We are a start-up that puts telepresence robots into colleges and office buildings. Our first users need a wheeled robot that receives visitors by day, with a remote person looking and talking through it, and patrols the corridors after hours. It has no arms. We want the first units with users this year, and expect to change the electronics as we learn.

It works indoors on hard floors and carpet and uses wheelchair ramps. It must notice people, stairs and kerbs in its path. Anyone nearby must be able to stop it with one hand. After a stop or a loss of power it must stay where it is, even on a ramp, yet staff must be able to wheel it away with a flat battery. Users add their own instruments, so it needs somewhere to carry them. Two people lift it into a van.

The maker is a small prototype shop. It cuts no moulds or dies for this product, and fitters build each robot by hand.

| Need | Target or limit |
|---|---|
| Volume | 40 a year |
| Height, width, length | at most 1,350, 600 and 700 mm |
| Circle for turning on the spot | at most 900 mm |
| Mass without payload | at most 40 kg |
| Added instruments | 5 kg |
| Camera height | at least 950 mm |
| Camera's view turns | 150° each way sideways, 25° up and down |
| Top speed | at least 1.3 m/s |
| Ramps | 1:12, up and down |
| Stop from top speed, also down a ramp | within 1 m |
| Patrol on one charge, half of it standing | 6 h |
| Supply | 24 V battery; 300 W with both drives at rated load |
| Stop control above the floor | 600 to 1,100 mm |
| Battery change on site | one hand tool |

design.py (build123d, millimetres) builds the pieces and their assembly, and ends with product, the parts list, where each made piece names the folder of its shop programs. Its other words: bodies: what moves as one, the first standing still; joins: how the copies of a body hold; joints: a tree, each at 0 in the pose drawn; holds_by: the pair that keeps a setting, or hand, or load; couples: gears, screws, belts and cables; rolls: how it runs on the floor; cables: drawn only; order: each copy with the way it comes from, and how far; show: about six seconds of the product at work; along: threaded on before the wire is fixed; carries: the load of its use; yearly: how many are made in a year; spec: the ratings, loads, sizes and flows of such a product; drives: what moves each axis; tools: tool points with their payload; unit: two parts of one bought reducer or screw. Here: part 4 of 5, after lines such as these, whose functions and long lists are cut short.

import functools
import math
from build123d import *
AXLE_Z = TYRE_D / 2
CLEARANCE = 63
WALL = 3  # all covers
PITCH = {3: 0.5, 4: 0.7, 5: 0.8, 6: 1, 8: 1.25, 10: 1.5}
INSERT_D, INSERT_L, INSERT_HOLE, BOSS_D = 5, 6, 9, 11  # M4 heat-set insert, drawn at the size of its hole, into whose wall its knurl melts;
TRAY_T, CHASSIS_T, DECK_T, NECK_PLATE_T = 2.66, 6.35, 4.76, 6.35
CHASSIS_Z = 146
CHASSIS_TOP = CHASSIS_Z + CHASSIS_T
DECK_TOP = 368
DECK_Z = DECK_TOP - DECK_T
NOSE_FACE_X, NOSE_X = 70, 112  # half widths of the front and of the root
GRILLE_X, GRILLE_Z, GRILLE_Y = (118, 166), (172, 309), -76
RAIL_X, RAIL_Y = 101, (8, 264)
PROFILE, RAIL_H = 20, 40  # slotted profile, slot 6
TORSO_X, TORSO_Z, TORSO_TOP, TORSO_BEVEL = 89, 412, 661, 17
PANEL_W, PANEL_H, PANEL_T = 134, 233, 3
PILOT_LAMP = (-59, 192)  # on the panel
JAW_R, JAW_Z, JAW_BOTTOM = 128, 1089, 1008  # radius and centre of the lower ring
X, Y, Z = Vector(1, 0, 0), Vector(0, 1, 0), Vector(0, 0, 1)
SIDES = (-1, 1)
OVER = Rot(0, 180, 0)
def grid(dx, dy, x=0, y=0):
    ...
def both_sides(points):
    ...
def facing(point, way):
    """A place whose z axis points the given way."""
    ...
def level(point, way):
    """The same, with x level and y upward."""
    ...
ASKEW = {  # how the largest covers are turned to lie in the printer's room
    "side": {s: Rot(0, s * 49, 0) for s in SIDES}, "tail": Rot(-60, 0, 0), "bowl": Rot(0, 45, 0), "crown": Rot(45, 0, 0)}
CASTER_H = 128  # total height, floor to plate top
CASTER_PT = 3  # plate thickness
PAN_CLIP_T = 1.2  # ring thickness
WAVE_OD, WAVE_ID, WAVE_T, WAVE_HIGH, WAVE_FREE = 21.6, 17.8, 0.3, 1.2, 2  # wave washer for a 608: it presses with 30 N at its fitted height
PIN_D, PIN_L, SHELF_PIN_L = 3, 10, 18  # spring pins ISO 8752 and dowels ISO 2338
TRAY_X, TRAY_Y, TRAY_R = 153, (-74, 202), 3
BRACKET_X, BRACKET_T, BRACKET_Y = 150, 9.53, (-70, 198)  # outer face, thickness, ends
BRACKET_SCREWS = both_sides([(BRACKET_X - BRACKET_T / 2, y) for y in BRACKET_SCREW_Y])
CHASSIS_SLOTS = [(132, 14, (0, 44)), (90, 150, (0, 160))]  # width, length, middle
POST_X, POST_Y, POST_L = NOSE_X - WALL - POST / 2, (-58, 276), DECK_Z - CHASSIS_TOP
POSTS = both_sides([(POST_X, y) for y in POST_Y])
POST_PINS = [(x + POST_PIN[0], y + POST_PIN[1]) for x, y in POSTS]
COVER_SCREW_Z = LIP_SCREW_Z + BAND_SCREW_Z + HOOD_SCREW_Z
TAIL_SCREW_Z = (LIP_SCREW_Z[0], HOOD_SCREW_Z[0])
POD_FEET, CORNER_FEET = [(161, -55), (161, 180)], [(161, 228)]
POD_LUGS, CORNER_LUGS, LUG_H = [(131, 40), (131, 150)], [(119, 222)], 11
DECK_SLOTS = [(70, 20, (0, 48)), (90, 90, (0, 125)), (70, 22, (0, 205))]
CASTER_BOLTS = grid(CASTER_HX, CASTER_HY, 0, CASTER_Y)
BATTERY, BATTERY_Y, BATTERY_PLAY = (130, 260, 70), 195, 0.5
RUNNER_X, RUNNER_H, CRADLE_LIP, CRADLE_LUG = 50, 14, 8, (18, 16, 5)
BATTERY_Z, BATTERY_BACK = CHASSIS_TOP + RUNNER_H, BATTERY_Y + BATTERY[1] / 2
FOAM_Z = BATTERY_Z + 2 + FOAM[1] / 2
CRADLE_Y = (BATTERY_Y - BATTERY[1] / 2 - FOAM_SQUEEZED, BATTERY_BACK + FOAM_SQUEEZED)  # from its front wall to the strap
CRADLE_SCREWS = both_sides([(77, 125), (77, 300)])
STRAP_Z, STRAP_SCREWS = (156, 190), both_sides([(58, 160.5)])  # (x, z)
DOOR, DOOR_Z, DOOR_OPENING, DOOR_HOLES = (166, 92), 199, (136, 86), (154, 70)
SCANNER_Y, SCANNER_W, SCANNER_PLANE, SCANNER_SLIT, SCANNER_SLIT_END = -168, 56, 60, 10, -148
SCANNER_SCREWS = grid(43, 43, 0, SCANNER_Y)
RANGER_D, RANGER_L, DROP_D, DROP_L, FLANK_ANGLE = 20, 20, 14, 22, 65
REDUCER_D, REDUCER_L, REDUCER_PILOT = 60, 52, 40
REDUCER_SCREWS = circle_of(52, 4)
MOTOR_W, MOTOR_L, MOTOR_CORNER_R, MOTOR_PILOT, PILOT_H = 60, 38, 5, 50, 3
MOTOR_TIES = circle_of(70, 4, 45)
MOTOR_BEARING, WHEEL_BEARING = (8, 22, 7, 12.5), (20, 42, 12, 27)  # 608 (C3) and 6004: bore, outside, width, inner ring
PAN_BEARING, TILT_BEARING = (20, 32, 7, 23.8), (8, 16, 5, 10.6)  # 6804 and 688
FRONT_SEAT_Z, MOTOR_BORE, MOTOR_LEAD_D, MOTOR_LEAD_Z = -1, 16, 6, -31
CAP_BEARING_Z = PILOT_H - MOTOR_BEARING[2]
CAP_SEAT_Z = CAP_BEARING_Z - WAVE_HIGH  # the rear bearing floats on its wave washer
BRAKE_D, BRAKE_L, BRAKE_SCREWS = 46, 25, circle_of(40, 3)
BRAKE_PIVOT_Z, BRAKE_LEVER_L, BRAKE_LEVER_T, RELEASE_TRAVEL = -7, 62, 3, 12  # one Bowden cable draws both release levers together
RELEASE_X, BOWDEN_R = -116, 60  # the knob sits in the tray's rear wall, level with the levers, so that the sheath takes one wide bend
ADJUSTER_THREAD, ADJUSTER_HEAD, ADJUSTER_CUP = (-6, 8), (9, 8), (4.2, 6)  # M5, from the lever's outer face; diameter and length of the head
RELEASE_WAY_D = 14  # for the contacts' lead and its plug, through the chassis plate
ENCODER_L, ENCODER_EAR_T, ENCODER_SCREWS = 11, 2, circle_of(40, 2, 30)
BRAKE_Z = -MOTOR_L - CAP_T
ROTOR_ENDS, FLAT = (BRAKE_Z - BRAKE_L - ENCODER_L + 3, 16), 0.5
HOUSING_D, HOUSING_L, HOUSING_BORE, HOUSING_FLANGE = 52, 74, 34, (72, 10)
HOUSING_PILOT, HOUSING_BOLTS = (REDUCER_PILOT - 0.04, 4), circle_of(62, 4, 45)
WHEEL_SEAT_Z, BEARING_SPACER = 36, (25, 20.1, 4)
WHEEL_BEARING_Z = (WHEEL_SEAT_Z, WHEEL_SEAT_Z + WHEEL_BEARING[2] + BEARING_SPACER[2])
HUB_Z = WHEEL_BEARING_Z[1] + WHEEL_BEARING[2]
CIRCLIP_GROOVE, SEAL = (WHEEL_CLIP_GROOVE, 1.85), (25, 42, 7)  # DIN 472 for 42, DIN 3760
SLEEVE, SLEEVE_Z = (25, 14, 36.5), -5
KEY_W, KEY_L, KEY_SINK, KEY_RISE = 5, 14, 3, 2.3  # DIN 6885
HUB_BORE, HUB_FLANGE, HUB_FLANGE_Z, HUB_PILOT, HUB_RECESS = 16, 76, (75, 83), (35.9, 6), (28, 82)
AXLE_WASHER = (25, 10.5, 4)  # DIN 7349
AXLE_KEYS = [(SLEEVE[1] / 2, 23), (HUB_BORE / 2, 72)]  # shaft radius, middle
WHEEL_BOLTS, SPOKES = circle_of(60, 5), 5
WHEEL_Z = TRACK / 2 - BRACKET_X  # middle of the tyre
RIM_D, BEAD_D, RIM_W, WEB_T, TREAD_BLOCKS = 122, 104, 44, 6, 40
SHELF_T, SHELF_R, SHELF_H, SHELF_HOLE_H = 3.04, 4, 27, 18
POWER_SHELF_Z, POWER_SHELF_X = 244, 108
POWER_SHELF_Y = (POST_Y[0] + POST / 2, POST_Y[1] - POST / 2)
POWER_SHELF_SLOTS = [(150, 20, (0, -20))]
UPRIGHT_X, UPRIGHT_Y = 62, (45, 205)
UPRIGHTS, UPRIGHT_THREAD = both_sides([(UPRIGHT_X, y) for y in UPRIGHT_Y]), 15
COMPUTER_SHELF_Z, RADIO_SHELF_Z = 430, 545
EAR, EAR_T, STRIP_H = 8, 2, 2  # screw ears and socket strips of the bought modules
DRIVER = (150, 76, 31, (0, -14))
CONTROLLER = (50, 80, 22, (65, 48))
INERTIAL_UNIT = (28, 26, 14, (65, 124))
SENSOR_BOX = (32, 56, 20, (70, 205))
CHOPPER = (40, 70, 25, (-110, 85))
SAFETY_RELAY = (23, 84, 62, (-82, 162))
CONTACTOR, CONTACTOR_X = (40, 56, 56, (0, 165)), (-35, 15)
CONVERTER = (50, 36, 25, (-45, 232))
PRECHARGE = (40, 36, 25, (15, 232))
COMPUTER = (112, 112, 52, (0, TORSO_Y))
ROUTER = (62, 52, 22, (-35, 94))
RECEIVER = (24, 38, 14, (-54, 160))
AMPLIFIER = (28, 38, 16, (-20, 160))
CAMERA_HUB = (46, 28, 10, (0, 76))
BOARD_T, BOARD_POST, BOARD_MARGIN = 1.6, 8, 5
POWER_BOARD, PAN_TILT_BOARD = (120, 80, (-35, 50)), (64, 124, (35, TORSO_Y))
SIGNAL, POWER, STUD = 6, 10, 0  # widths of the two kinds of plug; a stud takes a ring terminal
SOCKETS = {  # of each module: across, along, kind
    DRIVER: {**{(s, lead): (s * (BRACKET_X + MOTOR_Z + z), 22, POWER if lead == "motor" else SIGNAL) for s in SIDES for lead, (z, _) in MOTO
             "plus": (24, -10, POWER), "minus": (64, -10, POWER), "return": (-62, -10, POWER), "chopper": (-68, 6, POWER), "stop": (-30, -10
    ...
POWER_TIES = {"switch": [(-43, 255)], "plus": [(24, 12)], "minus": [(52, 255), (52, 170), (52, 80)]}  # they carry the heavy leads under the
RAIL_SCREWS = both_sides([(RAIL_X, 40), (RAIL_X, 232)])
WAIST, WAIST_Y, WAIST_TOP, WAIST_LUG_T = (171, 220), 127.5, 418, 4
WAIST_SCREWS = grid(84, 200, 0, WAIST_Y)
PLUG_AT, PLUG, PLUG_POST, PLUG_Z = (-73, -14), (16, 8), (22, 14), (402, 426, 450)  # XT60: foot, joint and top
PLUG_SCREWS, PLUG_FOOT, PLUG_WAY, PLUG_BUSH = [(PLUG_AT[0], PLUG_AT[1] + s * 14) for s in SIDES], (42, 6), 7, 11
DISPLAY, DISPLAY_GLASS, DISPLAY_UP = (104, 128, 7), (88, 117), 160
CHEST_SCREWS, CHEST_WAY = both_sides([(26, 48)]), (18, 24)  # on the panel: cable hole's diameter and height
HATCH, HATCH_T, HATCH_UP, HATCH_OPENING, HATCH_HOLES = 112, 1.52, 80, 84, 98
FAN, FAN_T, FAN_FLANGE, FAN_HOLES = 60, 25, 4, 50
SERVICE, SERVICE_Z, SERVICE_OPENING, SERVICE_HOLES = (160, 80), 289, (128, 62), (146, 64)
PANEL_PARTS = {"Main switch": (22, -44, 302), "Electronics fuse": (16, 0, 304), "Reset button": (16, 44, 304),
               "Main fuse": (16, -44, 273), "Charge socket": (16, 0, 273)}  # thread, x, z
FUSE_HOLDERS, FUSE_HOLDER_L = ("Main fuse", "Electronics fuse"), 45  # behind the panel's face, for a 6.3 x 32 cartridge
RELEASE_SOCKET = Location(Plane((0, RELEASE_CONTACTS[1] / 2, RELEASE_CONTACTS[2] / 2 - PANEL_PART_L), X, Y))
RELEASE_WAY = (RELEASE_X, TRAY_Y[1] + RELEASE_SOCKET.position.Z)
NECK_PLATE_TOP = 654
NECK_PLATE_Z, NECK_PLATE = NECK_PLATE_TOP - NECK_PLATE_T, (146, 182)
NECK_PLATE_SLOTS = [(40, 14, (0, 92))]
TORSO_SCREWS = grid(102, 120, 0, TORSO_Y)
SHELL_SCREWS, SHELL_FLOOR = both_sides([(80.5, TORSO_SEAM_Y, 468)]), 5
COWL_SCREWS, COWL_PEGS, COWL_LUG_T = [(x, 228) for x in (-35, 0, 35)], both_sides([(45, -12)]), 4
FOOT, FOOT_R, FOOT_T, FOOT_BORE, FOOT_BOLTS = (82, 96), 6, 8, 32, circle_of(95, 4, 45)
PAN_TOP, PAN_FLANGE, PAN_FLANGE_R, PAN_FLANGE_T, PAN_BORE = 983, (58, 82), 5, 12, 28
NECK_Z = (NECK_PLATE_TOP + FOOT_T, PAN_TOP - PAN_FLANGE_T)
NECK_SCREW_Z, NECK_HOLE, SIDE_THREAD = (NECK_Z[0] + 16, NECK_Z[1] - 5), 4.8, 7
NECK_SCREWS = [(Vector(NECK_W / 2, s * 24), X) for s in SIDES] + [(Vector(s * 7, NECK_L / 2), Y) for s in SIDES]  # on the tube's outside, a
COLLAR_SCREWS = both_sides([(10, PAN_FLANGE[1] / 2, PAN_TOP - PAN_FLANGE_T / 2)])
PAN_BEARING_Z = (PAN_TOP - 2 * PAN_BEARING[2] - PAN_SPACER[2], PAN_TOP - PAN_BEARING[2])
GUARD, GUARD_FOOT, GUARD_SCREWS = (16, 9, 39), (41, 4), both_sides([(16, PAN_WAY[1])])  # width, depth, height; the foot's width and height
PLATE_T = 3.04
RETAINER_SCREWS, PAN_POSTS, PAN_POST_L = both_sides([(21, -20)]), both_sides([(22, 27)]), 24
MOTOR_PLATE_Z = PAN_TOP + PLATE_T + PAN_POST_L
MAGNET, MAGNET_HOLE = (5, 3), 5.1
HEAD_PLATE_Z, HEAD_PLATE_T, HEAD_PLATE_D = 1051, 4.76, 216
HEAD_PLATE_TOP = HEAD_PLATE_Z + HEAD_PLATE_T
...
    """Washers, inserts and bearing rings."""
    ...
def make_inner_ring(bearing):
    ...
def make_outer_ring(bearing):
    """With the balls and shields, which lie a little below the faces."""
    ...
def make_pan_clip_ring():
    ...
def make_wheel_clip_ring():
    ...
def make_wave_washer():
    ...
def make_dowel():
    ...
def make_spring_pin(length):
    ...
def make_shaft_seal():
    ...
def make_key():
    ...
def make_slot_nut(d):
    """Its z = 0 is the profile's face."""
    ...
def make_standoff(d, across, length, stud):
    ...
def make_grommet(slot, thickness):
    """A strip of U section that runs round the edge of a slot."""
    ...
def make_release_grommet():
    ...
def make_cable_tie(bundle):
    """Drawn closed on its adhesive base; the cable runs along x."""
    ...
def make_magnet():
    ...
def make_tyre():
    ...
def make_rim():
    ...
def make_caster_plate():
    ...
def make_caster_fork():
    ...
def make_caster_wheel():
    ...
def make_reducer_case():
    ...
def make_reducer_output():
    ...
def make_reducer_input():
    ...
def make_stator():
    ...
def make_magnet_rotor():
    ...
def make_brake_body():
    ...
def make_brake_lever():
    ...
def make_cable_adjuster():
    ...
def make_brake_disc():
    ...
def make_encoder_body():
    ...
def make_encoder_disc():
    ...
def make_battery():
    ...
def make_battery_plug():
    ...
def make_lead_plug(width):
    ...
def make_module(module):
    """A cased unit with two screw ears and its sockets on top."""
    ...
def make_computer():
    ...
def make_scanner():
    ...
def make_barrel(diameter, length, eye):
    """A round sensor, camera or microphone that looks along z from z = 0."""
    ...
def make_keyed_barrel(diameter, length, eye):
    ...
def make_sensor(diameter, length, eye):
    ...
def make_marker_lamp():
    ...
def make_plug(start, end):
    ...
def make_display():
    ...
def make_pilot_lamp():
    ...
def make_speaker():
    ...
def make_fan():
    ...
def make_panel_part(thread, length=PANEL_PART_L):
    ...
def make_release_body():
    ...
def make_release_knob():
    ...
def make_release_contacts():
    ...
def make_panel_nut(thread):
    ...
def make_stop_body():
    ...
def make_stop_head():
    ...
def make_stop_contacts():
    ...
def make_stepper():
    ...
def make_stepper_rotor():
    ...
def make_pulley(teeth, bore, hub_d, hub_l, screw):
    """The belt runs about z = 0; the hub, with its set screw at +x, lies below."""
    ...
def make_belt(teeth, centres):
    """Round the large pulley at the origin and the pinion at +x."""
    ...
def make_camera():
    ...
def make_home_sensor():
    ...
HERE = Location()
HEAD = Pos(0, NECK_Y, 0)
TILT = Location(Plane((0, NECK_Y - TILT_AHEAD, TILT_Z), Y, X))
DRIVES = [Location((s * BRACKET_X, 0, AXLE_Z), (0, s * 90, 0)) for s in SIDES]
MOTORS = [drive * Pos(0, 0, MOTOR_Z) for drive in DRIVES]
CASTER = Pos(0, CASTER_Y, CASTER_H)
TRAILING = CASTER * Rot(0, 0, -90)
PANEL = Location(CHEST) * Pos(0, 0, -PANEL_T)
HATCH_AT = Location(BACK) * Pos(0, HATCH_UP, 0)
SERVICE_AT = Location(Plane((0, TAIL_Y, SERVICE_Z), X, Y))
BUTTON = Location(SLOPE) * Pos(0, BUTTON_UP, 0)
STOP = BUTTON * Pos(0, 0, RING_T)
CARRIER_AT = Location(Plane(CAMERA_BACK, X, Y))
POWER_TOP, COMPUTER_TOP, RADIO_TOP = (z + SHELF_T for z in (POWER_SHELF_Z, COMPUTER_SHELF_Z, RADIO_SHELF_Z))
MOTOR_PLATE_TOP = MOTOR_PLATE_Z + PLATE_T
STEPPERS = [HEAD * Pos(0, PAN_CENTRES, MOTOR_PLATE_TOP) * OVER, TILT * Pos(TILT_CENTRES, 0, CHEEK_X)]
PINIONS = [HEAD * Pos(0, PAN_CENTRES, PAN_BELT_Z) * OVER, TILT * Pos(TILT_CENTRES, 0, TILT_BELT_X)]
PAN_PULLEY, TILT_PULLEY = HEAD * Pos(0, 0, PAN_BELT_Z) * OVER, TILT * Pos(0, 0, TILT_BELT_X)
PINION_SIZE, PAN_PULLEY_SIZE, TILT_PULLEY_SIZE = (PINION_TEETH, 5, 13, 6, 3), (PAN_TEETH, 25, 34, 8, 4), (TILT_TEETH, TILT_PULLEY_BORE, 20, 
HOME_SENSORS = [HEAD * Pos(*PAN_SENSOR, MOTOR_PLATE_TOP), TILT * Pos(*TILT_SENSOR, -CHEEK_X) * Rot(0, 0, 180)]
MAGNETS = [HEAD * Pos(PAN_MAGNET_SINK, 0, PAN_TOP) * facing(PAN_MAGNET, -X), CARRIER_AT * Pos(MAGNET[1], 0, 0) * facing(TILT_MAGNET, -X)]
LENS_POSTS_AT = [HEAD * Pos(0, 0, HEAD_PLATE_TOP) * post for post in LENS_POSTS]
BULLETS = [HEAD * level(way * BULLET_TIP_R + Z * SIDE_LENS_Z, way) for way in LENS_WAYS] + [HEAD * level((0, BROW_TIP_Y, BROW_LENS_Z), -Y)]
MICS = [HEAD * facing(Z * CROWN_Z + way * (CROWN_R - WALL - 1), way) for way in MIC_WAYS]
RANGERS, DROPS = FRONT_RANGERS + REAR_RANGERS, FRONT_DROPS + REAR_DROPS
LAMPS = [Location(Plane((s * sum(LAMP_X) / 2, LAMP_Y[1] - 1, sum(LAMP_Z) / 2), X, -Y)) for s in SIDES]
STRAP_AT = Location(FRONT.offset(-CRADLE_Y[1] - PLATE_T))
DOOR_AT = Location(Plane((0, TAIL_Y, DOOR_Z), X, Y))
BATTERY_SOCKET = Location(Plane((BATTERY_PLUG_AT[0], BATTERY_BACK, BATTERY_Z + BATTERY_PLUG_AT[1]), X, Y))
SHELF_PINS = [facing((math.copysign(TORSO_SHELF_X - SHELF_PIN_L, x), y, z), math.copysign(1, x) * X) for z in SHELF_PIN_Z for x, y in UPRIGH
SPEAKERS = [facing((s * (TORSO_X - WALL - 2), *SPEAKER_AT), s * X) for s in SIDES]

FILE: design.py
RELEASE_AT = level((RELEASE_X, TRAY_Y[1], AXLE_Z), Y)
LEVER_EYES = [motor * Pos(0, BRAKE_LEVER_L, BRAKE_Z + BRAKE_PIVOT_Z + BRAKE_LEVER_T / 2) for motor in MOTORS]
PANEL_PLACES = {name: SERVICE_AT * Pos(x, SERVICE_Z - z, HATCH_T) for name, (_, x, z) in PANEL_PARTS.items()}


def up(points, z, frame=HERE):
    return [frame * Pos(x, y, z) for x, y in points]


def down(points, z, frame=HERE):
    return [frame * Pos(x, y, z) * OVER for x, y in points]


def along(frames, *heights):
    return [frame * Pos(0, 0, z) for frame in frames for z in heights]


def each(frames, way, points, z):
    return [p for frame in frames for p in way(points, z, frame)]


def sideways(x, points, frame=HERE):
    return [frame * Location(Plane((s * x, y, z), Y, s * X)) for s in SIDES for y, z in points]


def stand(module, z, frame=HERE):
    return frame * Pos(*module[-1], z)


def set_screw_at(pulley, size, seat, length):
    return pulley * facing((seat + length, 0, -(BELT_W + 3 + size[3]) / 2), X)


MODULES = {  # each copy's sizes and place
    "Servo driver-1": (DRIVER, stand(DRIVER, CHASSIS_TOP)), "Braking chopper-1": (CHOPPER, stand(CHOPPER, CHASSIS_TOP)),
    **{f"{name}-1": (m, stand(m, POWER_TOP)) for name, m in (("Motion controller", CONTROLLER), ("Inertial unit", INERTIAL_UNIT), ("Sensor box", SENSOR_BOX), ("Safety relay", SAFETY_RELAY))},
    **{f"Contactor-{n}": (CONTACTOR, stand(c, POWER_TOP)) for n, c in enumerate(CONTACTORS, 1)},
    "Converter-1": (CONVERTER, stand(CONVERTER, POWER_TOP)), "Precharge unit-1": (PRECHARGE, stand(PRECHARGE, POWER_TOP)), "Computer-1": (COMPUTER, stand(COMPUTER, COMPUTER_TOP)),
    **{f"{name}-1": (m, stand(m, RADIO_TOP)) for name, m in (("Router", ROUTER), ("Radio receiver", RECEIVER), ("Amplifier", AMPLIFIER))},
    "Camera hub-1": (CAMERA_HUB, stand(CAMERA_HUB, HEAD_PLATE_TOP, HEAD)),
}
SOCKET_PLACES = [(host, kind, place * Pos(x, y, m[2] + STRIP_H)) for host, (m, place) in MODULES.items() for x, y, kind in SOCKETS[m].values()]
SOCKET_PLACES += [(f"{name}-{n}", SIGNAL, place * Pos(0, 0, -length) * OVER)
                  for name, places, length in (("Ultrasonic ranger", RANGERS, RANGER_L), ("Drop sensor", DROPS, DROP_L), ("Marker lamp", LAMPS, 0)) for n, place in enumerate(places, 1)]
SOCKET_PLACES += [("Release contacts-1", SIGNAL, RELEASE_AT * RELEASE_SOCKET)]
PLUGS = {name: [(host, place) for host, kind, place in SOCKET_PLACES if kind == width] for name, width in (("Signal plug", SIGNAL), ("Power plug", POWER))}

BUTTON_SCREW, CAP_SCREW = "ISO7380", "ISO4762"
SCREWS = {  # standard, thread, length, places
    "Tray screw": (BUTTON_SCREW, 5, 12, down(BRACKET_SCREWS, CLEARANCE)),
    "Bracket screw": (BUTTON_SCREW, 5, 16, up(BRACKET_SCREWS, CHASSIS_TOP)),
    "Reducer screw": (CAP_SCREW, 5, 16, each(DRIVES, up, REDUCER_SCREWS, 0)),
    "Housing screw": (CAP_SCREW, 5, 18, each(DRIVES, up, HOUSING_BOLTS, HOUSING_FLANGE[1])),
    "Tie screw": (CAP_SCREW, 4, 55, each(MOTORS, down, MOTOR_TIES, BRAKE_Z)),
    "Brake screw": (CAP_SCREW, 3, 35, each(MOTORS, down, BRAKE_SCREWS, BRAKE_Z - BRAKE_L)),
    "Encoder screw": (BUTTON_SCREW, 3, 6, each(MOTORS, down, ENCODER_SCREWS, BRAKE_Z - BRAKE_L - ENCODER_EAR_T)),
    "Wheel bolt": (BUTTON_SCREW, 6, 14, each(DRIVES, up, WHEEL_BOLTS, HUB_FLANGE_Z[1] + WEB_T)),
    "Post screw": (BUTTON_SCREW, 6, 16, down(POSTS, CHASSIS_Z) + up(POSTS, DECK_TOP)),
    "Caster bolt": (CAP_SCREW, 8, 40, down(CASTER_BOLTS, CASTER_H - CASTER_PT)),
    "Scanner screw": (BUTTON_SCREW, 4, 12, down(SCANNER_SCREWS, CHASSIS_Z)),
    "Driver screw": (BUTTON_SCREW, 3, 8, up(CHASSIS_TAPS[3], CHASSIS_TOP + EAR_T)),
    "Cradle screw": (BUTTON_SCREW, 5, 12, up(CRADLE_SCREWS, CHASSIS_TOP + CRADLE_LUG[2])),
    "Strap screw": (BUTTON_SCREW, 4, 10, down(STRAP_SCREWS, 0, STRAP_AT)),
    "Door screw": (BUTTON_SCREW, 4, 8, up(grid(*DOOR_HOLES), HATCH_T, DOOR_AT)),
    "Power shelf screw": (BUTTON_SCREW, 4, 10, [facing((x, y - s * SHELF_T, POWER_SHELF_Z + SHELF_HOLE_H), -s * Y) for s, y in zip(SIDES, POWER_SHELF_Y) for x in (-POST_X, POST_X)]),
    "Power module screw": (BUTTON_SCREW, 3, 6, up(POWER_SHELF_SCREWS, POWER_TOP + EAR_T)),
    "Radio module screw": (BUTTON_SCREW, 3, 6, up(RADIO_SHELF_SCREWS, RADIO_TOP + EAR_T)),
    "Board screw": (BUTTON_SCREW, 3, 6, up(board_screws(POWER_BOARD), POWER_TOP + BOARD_POST + BOARD_T) + up(board_screws(PAN_TILT_BOARD), RADIO_TOP + BOARD_POST + BOARD_T)),
    "Rail screw": (BUTTON_SCREW, 5, 10, down(RAIL_SCREWS, DECK_Z)),
    "Upright screw": (BUTTON_SCREW, 5, 16, down(UPRIGHTS, DECK_Z) + up(UPRIGHTS, NECK_PLATE_TOP)),
    "Waist screw": (BUTTON_SCREW, 4, 8, up(WAIST_SCREWS, DECK_TOP + WAIST_LUG_T)),
    "Plug post screw": (BUTTON_SCREW, 4, 12, up(PLUG_SCREWS, DECK_TOP + PLUG_FOOT[1])),
    "Torso shelf screw": (BUTTON_SCREW, 4, 8, [p for z in (COMPUTER_SHELF_Z, RADIO_SHELF_Z) for p in sideways(TORSO_SHELF_X, [(y, z + SHELF_HOLE_H) for y in UPRIGHT_Y])]),
    "Computer screw": (BUTTON_SCREW, 3, 6, up(COMPUTER_SCREWS, COMPUTER_TOP + EAR_T)),
    "Foot bolt": (CAP_SCREW, 5, 16, up(FOOT_BOLTS, NECK_Z[0], HEAD)),
    "Neck screw": (BUTTON_SCREW, 4, 8, [HEAD * facing(p + Z * z, out) for z in NECK_SCREW_Z for p, out in NECK_SCREWS]),
    "Torso screw": (BUTTON_SCREW, 4, 12, up(TORSO_SCREWS, TORSO_TOP)),
    "Shell screw": (CAP_SCREW, 4, 10, [facing((x, y + SHELL_FLOOR, z), Y) for x, y, z in SHELL_SCREWS]),
    "Cowl screw": (CAP_SCREW, 4, 10, up(COWL_SCREWS, TORSO_TOP + COWL_LUG_T)),
    "Waist cover screw": (BUTTON_SCREW, 4, 12, down(CHEST_SCREWS, -WALL, PANEL)),
    "Hatch screw": (BUTTON_SCREW, 4, 8, up(grid(HATCH_HOLES, HATCH_HOLES), HATCH_T, HATCH_AT)),
    "Fan screw": (BUTTON_SCREW, 4, 12, up(grid(FAN_HOLES, FAN_HOLES), HATCH_T, HATCH_AT)),
    "Service panel screw": (BUTTON_SCREW, 4, 8, up(grid(*SERVICE_HOLES), HATCH_T, SERVICE_AT)),
    "Nose screw": (BUTTON_SCREW, 4, 10, sideways(NOSE_X, [(POST_Y[0], z) for z in COVER_SCREW_Z])),
    "Tail screw": (BUTTON_SCREW, 4, 10, sideways(NOSE_X, [(POST_Y[1], z) for z in TAIL_SCREW_Z])),
    "Cover lug screw": (BUTTON_SCREW, 4, 10, up(both_sides(POD_LUGS + CORNER_LUGS), DECK_TOP)),
    "Cover foot screw": (BUTTON_SCREW, 4, 12, down(both_sides(POD_FEET + CORNER_FEET), CHASSIS_Z)),
    "Collar screw": (CAP_SCREW, 4, 8, [HEAD * facing((x, y + WALL, z), Y) for x, y, z in COLLAR_SCREWS]),
    "Retainer screw": (CAP_SCREW, 3, 8, up(RETAINER_SCREWS, PAN_TOP + PLATE_T, HEAD)),
    "Guard screw": (BUTTON_SCREW, 3, 10, up(GUARD_SCREWS, PAN_TOP + GUARD_FOOT[1], HEAD)),
    "Motor plate screw": (BUTTON_SCREW, 4, 35, up(PAN_POSTS, MOTOR_PLATE_TOP, HEAD)),
    "Pan motor screw": (CAP_SCREW, 3, 6, up(grid(STEPPER_HOLES, STEPPER_HOLES), PLATE_T, STEPPERS[0])),
    "Tilt motor screw": (CAP_SCREW, 3, 10, up(TILT_MOTOR_SCREWS, CHEEK_X + CHEEK_T - COUNTERBORE[1], TILT)),
    "Tilt stop screw": (CAP_SCREW, 4, 20, down([TILT_STOP], -CHEEK_X - CHEEK_T, TILT)),
    "Sensor screw": (CAP_SCREW, 3, 6, along(HOME_SENSORS, 2)),
    "Head plate screw": (BUTTON_SCREW, 4, 10, up(PAN_BOLTS, HEAD_PLATE_TOP, HEAD)),
    "Bowl screw": (BUTTON_SCREW, 4, 12, up(BOWL_SCREWS, HEAD_PLATE_TOP, HEAD)),
    "Cheek screw": (BUTTON_SCREW, 4, 10, down(CHEEK_SCREWS, HEAD_PLATE_Z, HEAD)),
    "Hub screw": (BUTTON_SCREW, 3, 6, up(module_screws(CAMERA_HUB), HEAD_PLATE_TOP + EAR_T, HEAD)),
    "Lens post screw": (BUTTON_SCREW, 4, 8, up(LENS_SCREWS, HEAD_PLATE_TOP + WAIST_LUG_T, HEAD)),

    "Camera screw": (CAP_SCREW, 3, 20, up(grid(CAMERA_HOLES, CAMERA_HOLES), CARRIER[1], CARRIER_AT)),
    "Crown screw": (CAP_SCREW, 4, 16, down(COLUMNS, HEAD_PLATE_Z - COLUMN_FLOOR, HEAD)),
    "Hood screw": (CAP_SCREW, 4, 12, [HEAD * facing(p, way) for p, way in zip(on_jaw(JAW_R + 4), HOOD_WAYS)]),
}
SET_SCREWS = {  # thread, length, places
    "Pinion set screw": (3, 4, [set_screw_at(p, PINION_SIZE, STEPPER_SHAFT[0] / 2 - FLAT, 4) for p in PINIONS]),
    "Pan set screw": (4, 5, [set_screw_at(PAN_PULLEY, PAN_PULLEY_SIZE, PAN_FLAT_X, 5)]),
    "Tilt set screw": (4, 5, [set_screw_at(TILT_PULLEY, TILT_PULLEY_SIZE, TILT_FLATS[1][0], 5), TILT * facing((TILT_FLATS[0][0] + 5, 0, 0), X)]),
}
INSERTS = {  # by the cover that each is melted into
    **{f"{side} {cover}-1": up([(s * x, y) for x, y in lugs], DECK_Z) + down([(s * x, y) for x, y in feet], CHASSIS_TOP)
       for s, side in zip(SIDES, ("Left", "Right")) for cover, lugs, feet in (("side cover", POD_LUGS, POD_FEET), ("rear corner", CORNER_LUGS, CORNER_FEET))},
    "Tail cover-1": up(grid(*SERVICE_HOLES), 0, SERVICE_AT) + up(grid(*DOOR_HOLES), 0, DOOR_AT),
    "Battery cradle-1": down(STRAP_SCREWS, PLATE_T, STRAP_AT),
    "Rear torso shell-1": up(grid(HATCH_HOLES, HATCH_HOLES), 0, HATCH_AT) + up(COWL_SCREWS, TORSO_TOP),
    "Front torso shell-1": [facing(p, Y) for p in SHELL_SCREWS],
    "Waist cover-1": down(CHEST_SCREWS, PANEL_T, PANEL),
    "Head bowl-1": [HEAD * facing(p, way) for p, way in zip(on_jaw(BOWL_R + 0.15), HOOD_WAYS)] + up(BOWL_SCREWS, HEAD_PLATE_Z, HEAD),
    "Head crown-1": down(COLUMNS, HEAD_PLATE_TOP, HEAD),
}
INSERT_PLACES = [(cover, place) for cover, places in INSERTS.items() for place in places]
MOTOR_BEARINGS = along(MOTORS, FRONT_SEAT_Z - MOTOR_BEARING[2], CAP_BEARING_Z - MOTOR_L)
WHEEL_BEARINGS = along(DRIVES, *WHEEL_BEARING_Z)
PAN_BEARINGS = along([HEAD], *PAN_BEARING_Z)
TILT_BEARINGS = along([TILT], -CHEEK_X - TILT_BEARING[2], CHEEK_X)

# The head's three cables twist over the length of the neck, and are tied down at both ends of it.
TWISTING = {  # diameter; place in the pan shaft; where it comes from under the neck plate, and where it goes on the head plate
    "trunk": (4, (0, 3.5), (0, 56), (0, 50)), "motor": (2.5, (3.5, -2), (61, 3), (20, 40)), "sensor": (2.5, (-3.5, -2), (-48, 10), (-26.7, -44))}
TIE_OUT = 30  # from the cable's place in the shaft


def ties(*names):
    places = []
    for _, middle, below, above in map(TWISTING.get, names):
        for end, z, side in ((below, NECK_PLATE_Z, -Z), (above, HEAD_PLATE_TOP, Z)):
            way = (Vector(end) - Vector(middle)).normalized()
            places.append(HEAD * Location(Plane(Vector(*middle, z) + way * TIE_OUT, way, side)))
    return places


def copies(piece, places):
    return [place * piece for place in places]


def screws(name):
    *size, places = SCREWS[name] if name in SCREWS else SET_SCREWS[name]
    return copies(make_screw(*size) if name in SCREWS else make_set_screw(*size), places)


if __name__ == "__main__":
    assembly = Compound(children=[
        Pos(0, 0, CLEARANCE) * make_chassis_tray(),  # Chassis tray-1
        *copies(make_drive_bracket(), [Location(Plane((x, 0, AXLE_Z), Y, X)) for x in (-BRACKET_X, BRACKET_X - BRACKET_T)]),  # Drive bracket
        Pos(0, 0, CHASSIS_Z) * make_chassis_plate(),  # Chassis plate-1
        stand(CHASSIS_SLOTS[0], CHASSIS_Z) * make_grommet(CHASSIS_SLOTS[0], CHASSIS_T),  # Chassis grommet-1
        Pos(*RELEASE_WAY, CHASSIS_Z) * make_release_grommet(),  # Release grommet-1
        *copies(make_post(), up(POSTS, CHASSIS_TOP)),  # Post
        *copies(make_spring_pin(PIN_L), up(POST_PINS, CHASSIS_TOP - PIN_L / 2)),  # Post pin
        Pos(0, 0, DECK_Z) * make_deck(),  # Deck-1
        stand(DECK_SLOTS[0], DECK_Z) * make_grommet(DECK_SLOTS[0], DECK_T),  # Deck grommet-1
        *copies(make_rail(), [Location(Plane((s * RAIL_X, RAIL_Y[0], DECK_TOP + RAIL_H / 2), X, Y)) for s in SIDES]),  # Rail
        *copies(make_slot_nut(5), down(RAIL_SCREWS, DECK_TOP)),  # Rail nut
        *copies(make_motor_housing(), MOTORS),  # Motor housing
        *copies(make_motor_cap(), along(MOTORS, -MOTOR_L)),  # Motor cap
        *copies(make_rotor_shaft(), MOTORS),  # Rotor shaft
        *copies(make_stator(), MOTORS),  # Stator
        *copies(make_magnet_rotor(), MOTORS),  # Magnet rotor
        *copies(make_outer_ring(MOTOR_BEARING), MOTOR_BEARINGS),  # Motor bearing outer
        *copies(make_inner_ring(MOTOR_BEARING), MOTOR_BEARINGS),  # Motor bearing inner
        *copies(make_wave_washer(), along(MOTORS, CAP_SEAT_Z - MOTOR_L)),  # Wave washer
        *copies(make_brake_body(), along(MOTORS, BRAKE_Z)),  # Brake body
        *copies(make_brake_disc(), along(MOTORS, BRAKE_Z)),  # Brake disc
        *copies(make_brake_lever(), along(MOTORS, BRAKE_Z)),  # Brake lever
        *copies(make_cable_adjuster(), LEVER_EYES),  # Cable adjuster
        *copies(make_thin_nut(5, 8, 2.5), LEVER_EYES),  # Adjuster nut
        *copies(make_encoder_body(), along(MOTORS, BRAKE_Z - BRAKE_L)),  # Encoder body
        *copies(make_encoder_disc(), along(MOTORS, BRAKE_Z - BRAKE_L)),  # Encoder disc
        *copies(make_reducer_case(), along(DRIVES, -BRACKET_T)),  # Reducer case
        *copies(make_reducer_input(), along(DRIVES, -BRACKET_T)),  # Reducer sun
        *copies(make_reducer_output(), along(DRIVES, -BRACKET_T)),  # Reducer carrier
        *copies(make_coupling_sleeve(), along(DRIVES, SLEEVE_Z)),  # Coupling sleeve
        *copies(make_bearing_housing(), DRIVES),  # Bearing housing
        *copies(make_outer_ring(WHEEL_BEARING), WHEEL_BEARINGS),  # Wheel bearing outer
        *copies(make_inner_ring(WHEEL_BEARING), WHEEL_BEARINGS),  # Wheel bearing inner
        *copies(make_bearing_spacer(), along(DRIVES, WHEEL_SEAT_Z + WHEEL_BEARING[2])),  # Bearing spacer
        *copies(make_wheel_clip_ring(), along(DRIVES, HUB_Z)),  # Wheel circlip
        *copies(make_shaft_seal(), along(DRIVES, HOUSING_L - SEAL[2])),  # Shaft seal
        *copies(make_axle(), DRIVES),  # Axle
        *copies(make_key(), [drive * Pos(radius - KEY_SINK, 0, z) for drive in DRIVES for radius, z in AXLE_KEYS]),  # Key
        *copies(make_wheel_hub(), DRIVES),  # Wheel hub
        *copies(make_ring(*AXLE_WASHER[:2], 0, AXLE_WASHER[2]), along(DRIVES, HUB_RECESS[1])),  # Axle washer
        *copies(make_lock_nut(10, 16, 8.4, 11.4), along(DRIVES, HUB_RECESS[1] + AXLE_WASHER[2])),  # Axle nut
        *copies(make_rim(), along(DRIVES, WHEEL_Z)),  # Rim
        *copies(make_tyre(), along(DRIVES, WHEEL_Z)),  # Tyre
        *copies(make_caster_spacer(), up(CASTER_BOLTS, CASTER_H)),  # Caster spacer
        CASTER * make_caster_plate(),  # Caster plate-1
        TRAILING * make_caster_fork(),  # Caster fork-1
        TRAILING * make_caster_wheel(),  # Caster wheel-1
        *copies(make_lock_nut(8, 13, 6.8, 9.2), up(CASTER_BOLTS, CHASSIS_TOP)),  # Caster nut
        HERE * make_battery_cradle(),  # Battery cradle-1
        Pos(0, BATTERY_Y, BATTERY_Z) * make_battery(),  # Battery-1
        BATTERY_SOCKET * make_battery_plug(),  # Battery plug-1
        *copies(make_battery_pad(), [Location(Plane((0, y, FOAM_Z), X, -s * Y)) for s, y in zip(SIDES, CRADLE_Y)]),  # Battery pad
        STRAP_AT * make_battery_strap(),  # Battery strap-1
        Pos(0, SCANNER_Y, CHASSIS_TOP) * make_scanner(),  # Laser scanner-1
        stand(DRIVER, CHASSIS_TOP) * make_module(DRIVER),  # Servo driver-1
        stand(CHOPPER, CHASSIS_TOP) * make_module(CHOPPER),  # Braking chopper-1
        Pos(0, 0, POWER_SHELF_Z) * make_power_shelf(),  # Power shelf-1
        *copies(make_grommet(POWER_SHELF_SLOTS[0], SHELF_T), [stand(slot, POWER_SHELF_Z) for slot in POWER_SHELF_SLOTS]),  # Shelf grommet
        stand(POWER_BOARD, POWER_TOP + BOARD_POST) * make_power_board(),  # Power board-1
        stand(CONTROLLER, POWER_TOP) * make_module(CONTROLLER),  # Motion controller-1
        stand(INERTIAL_UNIT, POWER_TOP) * make_module(INERTIAL_UNIT),  # Inertial unit-1
        stand(SENSOR_BOX, POWER_TOP) * make_module(SENSOR_BOX),  # Sensor box-1
        stand(SAFETY_RELAY, POWER_TOP) * make_module(SAFETY_RELAY),  # Safety relay-1
        *copies(make_module(CONTACTOR), [stand(c, POWER_TOP) for c in CONTACTORS]),  # Contactor
        stand(CONVERTER, POWER_TOP) * make_module(CONVERTER),  # Converter-1
        stand(PRECHARGE, POWER_TOP) * make_module(PRECHARGE),  # Precharge unit-1
        *copies(make_standoff(3, 5, BOARD_POST, 6), up(board_screws(POWER_BOARD), POWER_TOP) + up(board_screws(PAN_TILT_BOARD), RADIO_TOP)),  # Board standoff
        HERE * make_nose_hood(),  # Nose hood-1
        HERE * make_nose_band(),  # Nose band-1
        HERE * make_nose_lip(),  # Nose lip-1
        ASKEW["side"][-1].inverse() * make_left_side_cover(),  # Left side cover-1
        ASKEW["side"][1].inverse() * make_right_side_cover(),  # Right side cover-1
        HERE * make_left_rear_corner(),  # Left rear corner-1
        HERE * make_right_rear_corner(),  # Right rear corner-1
        *copies(make_corner_inset(), [Location(Plane((s * sum(GRILLE_X) / 2, GRILLE_Y, sum(GRILLE_Z) / 2), X, -Y)) for s in SIDES]),  # Corner inset
        *copies(make_marker_lamp(), LAMPS),  # Marker lamp
        ASKEW["tail"].inverse() * make_tail_cover(),  # Tail cover-1
        SERVICE_AT * make_service_panel(),  # Service panel-1
        DOOR_AT * make_battery_door(),  # Battery door-1
        PANEL_PLACES["Main fuse"] * make_panel_part(16, FUSE_HOLDER_L),  # Main fuse-1
        PANEL_PLACES["Electronics fuse"] * make_panel_part(16, FUSE_HOLDER_L),  # Electronics fuse-1
        RELEASE_AT * make_release_body(),  # Release body-1
        RELEASE_AT * make_release_knob(),  # Release knob-1
        RELEASE_AT * make_release_contacts(),  # Release contacts-1
        PANEL_PLACES["Main switch"] * make_panel_part(22),  # Main switch-1
        PANEL_PLACES["Charge socket"] * make_panel_part(16),  # Charge socket-1
        PANEL_PLACES["Reset button"] * make_panel_part(16),  # Reset button-1
        *copies(make_panel_nut(22), along([PANEL_PLACES["Main switch"]], -HATCH_T) + along([BUTTON], -WALL)),  # Panel nut M22
        *copies(make_panel_nut(16), along([PANEL_PLACES[name] for name, (d, *_) in PANEL_PARTS.items() if d == 16], -HATCH_T) + along([RELEASE_AT], -TRAY_T)),  # Panel nut M16
        *copies(make_sensor(RANGER_D, RANGER_L, 15), RANGERS),  # Ultrasonic ranger
        *copies(make_sensor(DROP_D, DROP_L, 10), DROPS),  # Drop sensor
        *copies(make_lead_plug(SIGNAL), [place for _, place in PLUGS["Signal plug"]]),  # Signal plug
        *copies(make_lead_plug(POWER), [place for _, place in PLUGS["Power plug"]]),  # Power plug
        *copies(make_cable_tie(4), [Location(Plane((*p, DECK_Z), Y, -Z)) for run in POWER_TIES.values() for p in run]),  # Power tie
        HERE * make_waist_collar(),  # Waist collar-1
        HERE * make_plug_post(),  # Plug post-1
        Pos(*PLUG_AT, PLUG_Z[0]) * make_plug(*PLUG_Z[:2]),  # Waist socket-1
        Pos(*PLUG_AT, PLUG_Z[1]) * make_plug(*PLUG_Z[1:]),  # Waist plug-1
        *copies(make_upright(), up(UPRIGHTS, DECK_TOP)),  # Upright
        *copies(make_spring_pin(SHELF_PIN_L), SHELF_PINS),  # Shelf pin
        *copies(make_slot_nut(4), [p * Pos(0, 0, -SHELF_T) for p in SCREWS["Torso shelf screw"][3]]),  # Shelf nut
        Pos(0, 0, COMPUTER_SHELF_Z) * make_computer_shelf(),  # Computer shelf-1
        stand(COMPUTER, COMPUTER_TOP) * make_computer(),  # Computer-1
        Pos(0, 0, RADIO_SHELF_Z) * make_radio_shelf(),  # Radio shelf-1
        stand(ROUTER, RADIO_TOP) * make_module(ROUTER),  # Router-1
        stand(RECEIVER, RADIO_TOP) * make_module(RECEIVER),  # Radio receiver-1
        stand(AMPLIFIER, RADIO_TOP) * make_module(AMPLIFIER),  # Amplifier-1
        stand(PAN_TILT_BOARD, RADIO_TOP + BOARD_POST) * make_pan_tilt_board(),  # Pan-tilt board-1
        Pos(0, 0, NECK_PLATE_Z) * make_neck_plate(),  # Neck plate-1
        stand(NECK_PLATE_SLOTS[0], NECK_PLATE_Z) * make_grommet(NECK_PLATE_SLOTS[0], NECK_PLATE_T),  # Neck grommet-1
        *copies(make_cable_tie(TWISTING["trunk"][0]), ties("trunk")),  # Trunk tie
        *copies(make_cable_tie(TWISTING["motor"][0]), ties("motor", "sensor")),  # Lead tie
        HERE * make_front_torso_shell(),  # Front torso shell-1
        HERE * make_rear_torso_shell(),  # Rear torso shell-1
        PANEL * make_torso_panel(),  # Torso panel-1
        PANEL * Pos(0, DISPLAY_UP, 0) * make_display(),  # Display-1
        PANEL * Pos(*PILOT_LAMP, 0) * make_pilot_lamp(),  # Pilot lamp-1
        HERE * make_waist_cover(),  # Waist cover-1
        HERE * make_left_torso_vent(),  # Left torso vent-1
        HERE * make_right_torso_vent(),  # Right torso vent-1
        *copies(make_speaker(), SPEAKERS),  # Speaker
        HATCH_AT * make_torso_hatch(),  # Torso hatch-1
        HATCH_AT * make_fan(),  # Fan-1
        *copies(make_lock_nut(4, 7, 3.2, 5), down(grid(FAN_HOLES, FAN_HOLES), -FAN_FLANGE, HATCH_AT)),  # Fan nut
        HERE * make_shoulder_cowl(),  # Shoulder cowl-1
        HERE * make_cowl_back(),  # Cowl back-1
        HERE * make_cowl_inset(),  # Cowl inset-1
        HERE * make_left_cowl_vent(),  # Left cowl vent-1
        HERE * make_right_cowl_vent(),  # Right cowl vent-1
        BUTTON * make_button_ring(),  # Button ring-1
        STOP * make_stop_body(),  # Stop button body-1
        STOP * make_stop_head(),  # Stop button head-1
        STOP * make_stop_contacts(),  # Stop button contacts-1
        HEAD * Pos(0, 0, NECK_PLATE_TOP) * make_neck_foot(),  # Neck foot-1
        HEAD * Pos(0, 0, NECK_Z[0]) * make_neck_tube(),  # Neck tube-1
        HEAD * make_neck_collar(),  # Neck collar-1
        HEAD * Pos(0, 0, PAN_TOP) * make_pan_housing(),  # Pan housing-1
        *copies(make_outer_ring(PAN_BEARING), PAN_BEARINGS),  # Pan bearing outer
        *copies(make_inner_ring(PAN_BEARING), PAN_BEARINGS),  # Pan bearing inner
        PAN_BEARINGS[0] * Pos(0, 0, PAN_BEARING[2]) * make_pan_spacer(),  # Pan spacer-1
        HEAD * Pos(0, 0, PAN_TOP) * make_bearing_retainer(),  # Bearing retainer-1
        HEAD * Pos(0, 0, PAN_TOP) * make_pan_shaft(),  # Pan shaft-1
        PAN_BEARINGS[0] * Pos(0, 0, -PAN_CLIP_T) * make_pan_clip_ring(),  # Pan circlip-1
        PAN_PULLEY * make_pulley(*PAN_PULLEY_SIZE),  # Pan pulley-1
        HEAD * Location((0, 0, PAN_BELT_Z), (0, 0, 90)) * make_belt(PAN_TEETH, PAN_CENTRES),  # Pan belt-1
        *copies(make_motor_spacer(), up(PAN_POSTS, PAN_TOP + PLATE_T, HEAD)),  # Motor spacer
        HEAD * Pos(0, 0, MOTOR_PLATE_Z) * make_pan_motor_plate(),  # Pan motor plate-1
        HEAD * Pos(0, 0, PAN_TOP) * make_lead_guard(),  # Lead guard-1
        *copies(make_stepper(), STEPPERS),  # Stepper
        *copies(make_stepper_rotor(), STEPPERS),  # Stepper rotor
        *copies(make_pulley(*PINION_SIZE), PINIONS),  # Pinion
        *copies(make_home_sensor(), HOME_SENSORS),  # Home sensor
        *copies(make_magnet(), MAGNETS),  # Home magnet
        HEAD * Pos(0, 0, HEAD_PLATE_Z) * make_head_plate(),  # Head plate-1
        TILT * Pos(0, 0, CHEEK_X) * make_motor_cheek(),  # Motor cheek-1
        TILT * Pos(0, 0, -CHEEK_X - CHEEK_T) * make_idle_cheek(),  # Idle cheek-1
        *copies(make_dowel(), up(CHEEK_DOWELS, HEAD_PLATE_Z, HEAD)),  # Cheek dowel
        *copies(make_outer_ring(TILT_BEARING), TILT_BEARINGS),  # Tilt bearing outer
        *copies(make_inner_ring(TILT_BEARING), TILT_BEARINGS),  # Tilt bearing inner
        TILT * Pos(0, 0, CARRIER[0] / 2) * make_tilt_spacer(),  # Tilt spacer-1
        TILT * make_tilt_shaft(),  # Tilt shaft-1
        TILT_PULLEY * make_pulley(*TILT_PULLEY_SIZE),  # Tilt pulley-1
        TILT_PULLEY * make_belt(TILT_TEETH, TILT_CENTRES),  # Tilt belt-1
        CARRIER_AT * make_camera_carrier(),  # Camera carrier-1
        CARRIER_AT * OVER * make_camera(),  # Camera-1
        stand(CAMERA_HUB, HEAD_PLATE_TOP, HEAD) * make_module(CAMERA_HUB),  # Camera hub-1
        *copies(make_lens_post(), LENS_POSTS_AT),  # Lens post
        *copies(make_keyed_barrel(BULLET_D, BULLET_L, 11), BULLETS),  # Fixed camera
        *copies(make_barrel(MIC_D, MIC_L, 3), MICS),  # Microphone
        HEAD * ASKEW["bowl"].inverse() * make_head_bowl(),  # Head bowl-1
        HEAD * make_left_jaw(),  # Left jaw-1
        HEAD * make_right_jaw(),  # Right jaw-1
        HEAD * make_head_band(),  # Head band-1
        HEAD * ASKEW["crown"].inverse() * make_head_crown(),  # Head crown-1
        HEAD * make_brow_panel(),  # Brow panel-1
        HEAD * make_head_hood(),  # Head hood-1
        *copies(make_ring(INSERT_D, 4, -INSERT_L, 0), [place for _, place in INSERT_PLACES]),  # Insert
        *screws("Tray screw"),  # Tray screw
        *screws("Bracket screw"),  # Bracket screw
        *screws("Reducer screw"),  # Reducer screw
        *screws("Housing screw"),  # Housing screw
        *screws("Tie screw"),  # Tie screw
        *screws("Brake screw"),  # Brake screw
        *screws("Encoder screw"),  # Encoder screw
        *screws("Cradle screw"),  # Cradle screw
        *screws("Door screw"),  # Door screw
        *screws("Bowl screw"),  # Bowl screw
        *screws("Wheel bolt"),  # Wheel bolt
        *screws("Post screw"),  # Post screw
        *screws("Caster bolt"),  # Caster bolt
        *screws("Scanner screw"),  # Scanner screw
        *screws("Driver screw"),  # Driver screw
        *screws("Strap screw"),  # Strap screw
        *screws("Power shelf screw"),  # Power shelf screw
        *screws("Power module screw"),  # Power module screw
        *screws("Radio module screw"),  # Radio module screw
        *screws("Board screw"),  # Board screw
        *screws("Rail screw"),  # Rail screw
        *screws("Upright screw"),  # Upright screw
        *screws("Waist screw"),  # Waist screw
        *screws("Plug post screw"),  # Plug post screw
        *screws("Torso shelf screw"),  # Torso shelf screw
        *screws("Computer screw"),  # Computer screw
        *screws("Foot bolt"),  # Foot bolt
        *screws("Neck screw"),  # Neck screw
        *screws("Torso screw"),  # Torso screw
        *screws("Shell screw"),  # Shell screw
        *screws("Cowl screw"),  # Cowl screw
        *screws("Waist cover screw"),  # Waist cover screw
        *screws("Hatch screw"),  # Hatch screw
        *screws("Fan screw"),  # Fan screw
        *screws("Service panel screw"),  # Service panel screw
        *screws("Nose screw"),  # Nose screw
        *screws("Tail screw"),  # Tail screw
        *screws("Cover lug screw"),  # Cover lug screw
        *screws("Cover foot screw"),  # Cover foot screw
        *screws("Collar screw"),  # Collar screw
        *screws("Retainer screw"),  # Retainer screw
        *screws("Guard screw"),  # Guard screw
        *screws("Motor plate screw"),  # Motor plate screw
        *screws("Pan motor screw"),  # Pan motor screw
        *screws("Tilt motor screw"),  # Tilt motor screw
        *screws("Tilt stop screw"),  # Tilt stop screw

        *screws("Sensor screw"),  # Sensor screw
        *screws("Head plate screw"),  # Head plate screw
        *screws("Cheek screw"),  # Cheek screw
        *screws("Hub screw"),  # Hub screw
        *screws("Lens post screw"),  # Lens post screw
        *screws("Camera screw"),  # Camera screw
        *screws("Crown screw"),  # Crown screw
        *screws("Hood screw"),  # Hood screw
        *screws("Pinion set screw"),  # Pinion set screw
        *screws("Pan set screw"),  # Pan set screw
        *screws("Tilt set screw"),  # Tilt set screw
    ])


# ================================================================ the product
WHITE, BLACK, ALUMINIUM, DARK, SMOKED = "#e8e9e6 paint", "#151618 paint", "aluminium", "#1b1c1e paint", "#17181c plastic"
ALLOY, PLATE, EXTRUSION = "aluminium 6061-T6", "aluminium 5052-H32", "aluminium 6063-T6"
MADE = {  # material, finish
    **{name: ("PA12", WHITE) for name in ("Nose hood", "Nose lip", "Left side cover", "Right side cover", "Left rear corner", "Right rear corner", "Tail cover",
                                          "Front torso shell", "Rear torso shell", "Waist cover", "Shoulder cowl", "Cowl back", "Left jaw", "Right jaw", "Head crown", "Head hood")},
    **{name: ("PA12", BLACK) for name in ("Nose band", "Corner inset", "Waist collar", "Plug post", "Left torso vent", "Right torso vent", "Cowl inset", "Left cowl vent",
                                          "Right cowl vent", "Neck collar", "Head bowl", "Brow panel", "Lens post", "Battery cradle")},
    "Button ring": ("PA12", "#9a9a98 paint"), "Lead guard": ("PA12", "white plastic"),
    **{name: ("acrylic", SMOKED) for name in ("Torso panel", "Head band")},  # the camera looks out through the band
    "Chassis tray": ("mild steel S235", DARK),
    **{name: (PLATE, ALUMINIUM) for name in ("Power shelf", "Computer shelf", "Radio shelf")},
    **{name: (ALLOY, "black anodised aluminium") for name in ("Drive bracket", "Chassis plate", "Deck", "Bearing housing", "Motor housing", "Caster spacer",
                                                               "Battery strap", "Pan housing", "Bearing retainer")},
    **{name: (PLATE, "black anodised aluminium") for name in ("Torso hatch", "Service panel", "Battery door")},
    **{name: (ALLOY, ALUMINIUM) for name in ("Post", "Neck plate", "Neck foot", "Pan shaft", "Pan spacer", "Pan motor plate", "Head plate",
                                             "Motor spacer", "Motor cheek", "Idle cheek", "Camera carrier", "Tilt spacer")},
    **{name: ("steel C45", "blackened steel") for name in ("Axle", "Wheel hub", "Coupling sleeve", "Bearing spacer", "Rotor shaft", "Motor cap", "Tilt shaft")},
    "Rail": (EXTRUSION, "black anodised aluminium"), "Upright": (EXTRUSION, ALUMINIUM), "Neck tube": (EXTRUSION, WHITE),
    "Battery pad": ("foam", "black rubber"), "Power board": ("FR4", "green"), "Pan-tilt board": ("FR4", "green"),
}


def bought(what, finish, grams=None, material=None, threads=None, **more):
    entry = {"bought": what, "finish": finish, "grams": grams, "material": material, "threads": threads, **more}
    return {key: value for key, value in entry.items() if value is not None}


def thread(d, start, end, male=False, pitch=None):
    return {"male": male, "d": d, "pitch": pitch or PITCH[d], "from": list(start), "to": list(end)}


def threads(d, points, start, end):
    return [thread(d, (x, y, start), (x, y, end)) for x, y in points]


def pulley(size, grams):
    teeth, bore, hub_d, hub_l, screw = size
    z = -(BELT_W + 3 + hub_l) / 2
    return bought(f"flanged timing pulley with one set screw, GT2, {teeth} teeth, bore {bore}", ALUMINIUM, grams, "aluminium", [thread(screw, (bore / 2, 0, z), (hub_d / 2, 0, z))])


def standoff(d, length, stud, grams):
    return bought(f"hexagon standoff M{d} x {length}, male and female", "brass", grams, "brass", [thread(d, (0, 0, 0), (0, 0, -stud), True), thread(d, (0, 0, length), (0, 0, length - 6.5))])


def panel_part(what, d, finish, grams):
    return bought(what, finish, grams, "PA6", [thread(d, (0, 0, 0), (0, 0, -14), True, 1)])


WHEEL = "wheel 8 inch, air tyre 204 x 56 with block tread on a cast rim, 5 holes on 60, 60 kg"
SERVO = "frameless brushless motor 50 x 14, 24 V 100 W, 3000 rpm, 0.32 N m, peak 0.9 N m, Hall sensors"
REDUCER = "planetary reducer 60, two stages, 20:1, 25 N m, keyed shaft 14"
BRAKE = "spring-applied brake 0.25 N m, 24 V 6 W, bore 8 with flat, with hand release lever"
RELEASE = "push-pull knob with Bowden cable and contact block, 12 travel, turn to lock, 2 NC with positive opening, for a 16 mm panel hole"
ENCODER = "optical kit encoder, 1024 lines, quadrature, 5 V, bore 8 with flat"
SWIVEL = "swivel castor, top plate 100 x 85, 100 x 32 polyurethane, 150 kg"
STEPPER = "NEMA stepper motor 14, 35 x 34, D shaft 5, 0.18 N m, 0.8 A"
STOP_BUTTON = "emergency stop button 22 mm, 52 mm head, twist release, 2 NC"
XT60 = "XT60 connector pair, keyed, 30 A"
BOUGHT = {
    "Tyre": bought(WHEEL, "black rubber", 620, "rubber"), "Rim": bought(WHEEL, ALUMINIUM, 380, "aluminium", inside=DARK),
    "Stator": bought(SERVO, "copper", 115, "laminated steel, copper"), "Magnet rotor": bought(SERVO, "nickel", 49, "steel ring with neodymium magnets"),
    "Reducer case": bought(REDUCER, "steel", 660, "steel", threads(5, REDUCER_SCREWS, 0, -10) + threads(4, MOTOR_TIES, -REDUCER_L, 11 - REDUCER_L)),
    "Reducer sun": bought(REDUCER, "steel", 35, "steel"), "Reducer carrier": bought(REDUCER, "steel", 270, "steel"),
    "Brake body": bought(BRAKE, "zinc steel", 177, "steel", threads(3, ENCODER_SCREWS, -BRAKE_L, 6 - BRAKE_L)),
    "Brake lever": bought(BRAKE, "zinc steel", 18, "steel", threads(5, [(0, BRAKE_LEVER_L)], BRAKE_PIVOT_Z + BRAKE_LEVER_T / 2, BRAKE_PIVOT_Z - BRAKE_LEVER_T / 2)),
    "Brake disc": bought(BRAKE, "dark grey plastic", 13, "aluminium with linings"),
    "Encoder body": bought(ENCODER, "black plastic", 12, "PC"), "Encoder disc": bought(ENCODER, ALUMINIUM, 3, "aluminium"),
    "Release body": panel_part(RELEASE, 16, "black plastic", 16), "Release knob": bought(RELEASE, "#e3c020 plastic", 12, "PA6"), "Release contacts": bought(RELEASE, "grey plastic", 7, "PA6"),
    "Cable adjuster": bought("Bowden cable adjuster M5 x 14, knurled, for a 4 mm sheath", "nickel", 5, "brass", [thread(5, *((0, 0, z) for z in ADJUSTER_THREAD), True)]),
    "Adjuster nut": {"bought": "ISO4035 M5"},
    "Wave washer": bought(f"wave spring washer for bearing 608, {WAVE_OD} x {WAVE_ID} x {WAVE_T}, free height {WAVE_FREE}, 30 N", "steel", 0.28, "spring steel", flexible=True),
    **{name: bought(f"slotted spring pin ISO 8752 {PIN_D} x {length}", "blackened spring steel", grams, "spring steel") for name, length, grams in (("Post pin", PIN_L, 0.35), ("Shelf pin", SHELF_PIN_L, 0.63))},
    "Cheek dowel": {"bought": f"ISO2338 {PIN_D}x{PIN_L}"},
    "Signal plug": bought("keyed cable plug, 6 square, 3 A a pole", "white plastic", 0.4, "PA66"), "Power plug": bought("keyed cable plug, 10 square, 30 A", "#c02018 plastic", 2, "PA66"),
    "Battery plug": bought("keyed battery plug, angled, two poles of 45 A and two of 5 A", "#d8cc20 plastic", 18, "PA66"),
    **{f"{joint} bearing {ring}": {"bought": f"BEARING {number}"} for joint, number in (("Motor", 608), ("Wheel", 6004), ("Pan", 6804), ("Tilt", 688)) for ring in ("outer", "inner")},
    "Wheel circlip": bought("bore circlip DIN 472 42 x 1.75, groove 44.5 x 1.85", "blackened spring steel", 5.4, "spring steel"),
    "Pan circlip": bought("shaft circlip DIN 471 20 x 1.2, groove 19 x 1.3", "blackened spring steel", 1.3, "spring steel"),
    "Shaft seal": bought("shaft seal DIN 3760 A 25 x 42 x 7", "black rubber", 9, "rubber NBR"),
    "Key": bought("parallel key DIN 6885 A 5 x 5 x 14", "steel", 2.5, "steel C45"),
    "Axle washer": bought("heavy washer DIN 7349 for M10, 25 x 4", "blackened steel", 12.5, "steel"),
    "Axle nut": {"bought": "ISO7040 M10", "finish": "blackened steel"}, "Caster nut": {"bought": "ISO7040 M8"}, "Fan nut": {"bought": "ISO10511 M4"},
    "Caster plate": bought(SWIVEL, "zinc steel", 295, "steel"), "Caster fork": bought(SWIVEL, "zinc steel", 304, "steel"), "Caster wheel": bought(SWIVEL, "dark grey plastic", 198, "polyurethane on nylon"),
    "Rail nut": bought("T-slot nut, slot 6, M5", "zinc steel", 3, "steel", threads(5, [(0, 0)], -0.4, -5.6)),
    "Shelf nut": bought("T-slot nut, slot 6, M4", "zinc steel", 3, "steel", threads(4, [(0, 0)], -0.4, -5.6)),
    "Insert": {"bought": "INSERT M4x6"}, "Board standoff": standoff(3, BOARD_POST, 6, 1.5),
    **{f"{name} grommet": bought(f"grommet strip for {plate:g} plate, cut to length", "black rubber", grams, "rubber EPDM")
       for name, plate, grams in (("Chassis", CHASSIS_T, 4.5), ("Shelf", SHELF_T, 4), ("Deck", DECK_T, 2.4), ("Neck", NECK_PLATE_T, 1.6))},
    **{f"{name} tie": bought("cable tie 2.5 x 100 on a self-adhesive base 12.5 x 12.5", "white plastic", 0.5, "PA66") for name in ("Trunk", "Lead", "Power")},
    "Release grommet": bought(f"grommet for a {RELEASE_WAY_D} hole in {CHASSIS_T:g} plate, bore {RELEASE_WAY_D - 4}", "black rubber", 0.9, "rubber EPDM"),
    "Home magnet": {"bought": "MAGNET {}x{}".format(*MAGNET)},
    "Battery": bought("lithium-ion battery pack 24 V 30 Ah, 30 A, with protection board, thermistor, fused charge input, socket and handle", "#23508c plastic", 5000, "ABS"),
    "Servo driver": bought("servo driver, two channels, 18 to 50 V, 15 A each, bus of 2000 uF, CAN, with quick-stop input, torque limits and brake outputs on a 24 V supply of their own", ALUMINIUM, 420, "aluminium"),
    "Braking chopper": bought("braking chopper for 24 V, switches in at 30.5 V, with its resistor of 4.7 ohm: 50 W on a metal plate, 200 W for 5 s", ALUMINIUM, 130, "aluminium"),
    "Sensor box": bought("sensor distribution box 5 V, six sockets", "dark grey plastic", 30, "ABS"),
    "Motion controller": bought("motion controller 5 V 2 W, CAN, USB, ten sensor inputs", "dark grey plastic", 90, "ABS"),
    "Inertial unit": bought("six-axis inertial sensor 5 V 0.2 W", "#b03020 plastic", 20, "ABS"),
    **{name: panel_part(f"panel fuse holder 16 mm with fuse 6.3 x 32, {amps} A, 32 V", 16, "black plastic", 18) for name, amps in (("Main fuse", 30), ("Electronics fuse", 7.5))},
    "Safety relay": bought("safety relay 24 V 2 W, two channels, two instant and three delayed contacts of 6 A, feedback loop, monitored manual reset", "#e3c020 plastic", 170, "PA6"),
    "Contactor": bought("DC contactor 50 A, coil 24 V 3 W with suppressor, NC mirror contact", "grey plastic", 190, "PA6"),
    "Converter": bought("buck-boost DC converter, 18 to 36 V in, 24 V 2 A out within 2%, short-circuit proof", ALUMINIUM, 90, "aluminium"),
    "Precharge unit": bought("precharge unit 24 V 1 W: relay, fuse and resistor of 10 ohm 10 W, switches the contactor's coil after 0.5 s", "dark grey plastic", 50, "ABS"),
    "Laser scanner": bought("laser scanner, one plane, 12 V 2.5 W, 25 m", "black plastic", 170, "PC", threads(4, [(x, y - SCANNER_Y) for x, y in SCANNER_SCREWS], 0, 8)),
    "Ultrasonic ranger": bought("ultrasonic sensor 5 V 0.1 W, barrel 20 with a flat", "black plastic", 12, "ABS"),
    "Drop sensor": bought("infrared time-of-flight drop sensor 5 V 0.3 W, 0.1 to 4 m, 100 Hz, barrel 14 with a flat", "black plastic", 8, "ABS"),
    "Marker lamp": bought("LED marker lamp 12 V 0.5 W", "#b4b8b8 plastic", 10, "PC"),
    "Main switch": panel_part("battery main switch 22 mm, 32 V 50 A", 22, "black plastic", 45),
    "Charge socket": panel_part("charge socket GX16, keyed, 5 A", 16, "nickel", 15),
    "Reset button": panel_part("push button 16 mm, 1 NO, 24 V", 16, "#2858a8 plastic", 12),
    **{f"Panel nut M{d}": bought(f"panel nut M{d} x 1", "zinc steel", 5, "steel", [thread(d, (0, 0, 0), (0, 0, -3), pitch=1)]) for d in (16, 22)},
    "Stop button body": bought(STOP_BUTTON, "#a82014 plastic", 14, "PA6", [thread(22, (0, 0, 0), (0, 0, -15), True, 1)]),
    "Stop button head": bought(STOP_BUTTON, "#d82c18 plastic", 14, "PA6"), "Stop button contacts": bought(STOP_BUTTON, "grey plastic", 28, "PA6"),
    "Waist socket": bought(XT60, "#d8cc20 plastic", 4, "PA6"), "Waist plug": bought(XT60, "#d8cc20 plastic", 4, "PA6"),
    "Computer": bought("embedded computer 9 to 36 V, 30 W, with 5 V outputs", "dark grey paint", 850, "aluminium"),
    "Router": bought("wireless router with network switch, 5 V 4 W", "white plastic", 90, "ABS"),
    "Radio receiver": bought("radio control receiver 2.4 GHz, 5 V 0.3 W", "black plastic", 15, "ABS"),
    "Amplifier": bought("USB audio amplifier 5 V, 2 x 2 W", "#2858a8 plastic", 25, "ABS"),
    "Speaker": bought("speaker 36 mm, 8 ohm, 2 W", "black plastic", 12, "ABS"),
    "Display": bought("LCD display module 5.7 inch, USB, 5 V 2 W", SMOKED, 130, "glass"),
    "Pilot lamp": bought("LED 5 mm, white, 3 V 10 mA", "white plastic", 0.3, "PC"),
    "Fan": bought("axial fan 60 x 60 x 25, 5 V 1.5 W, 38 m3/h", "black plastic", 64, "PBT"),
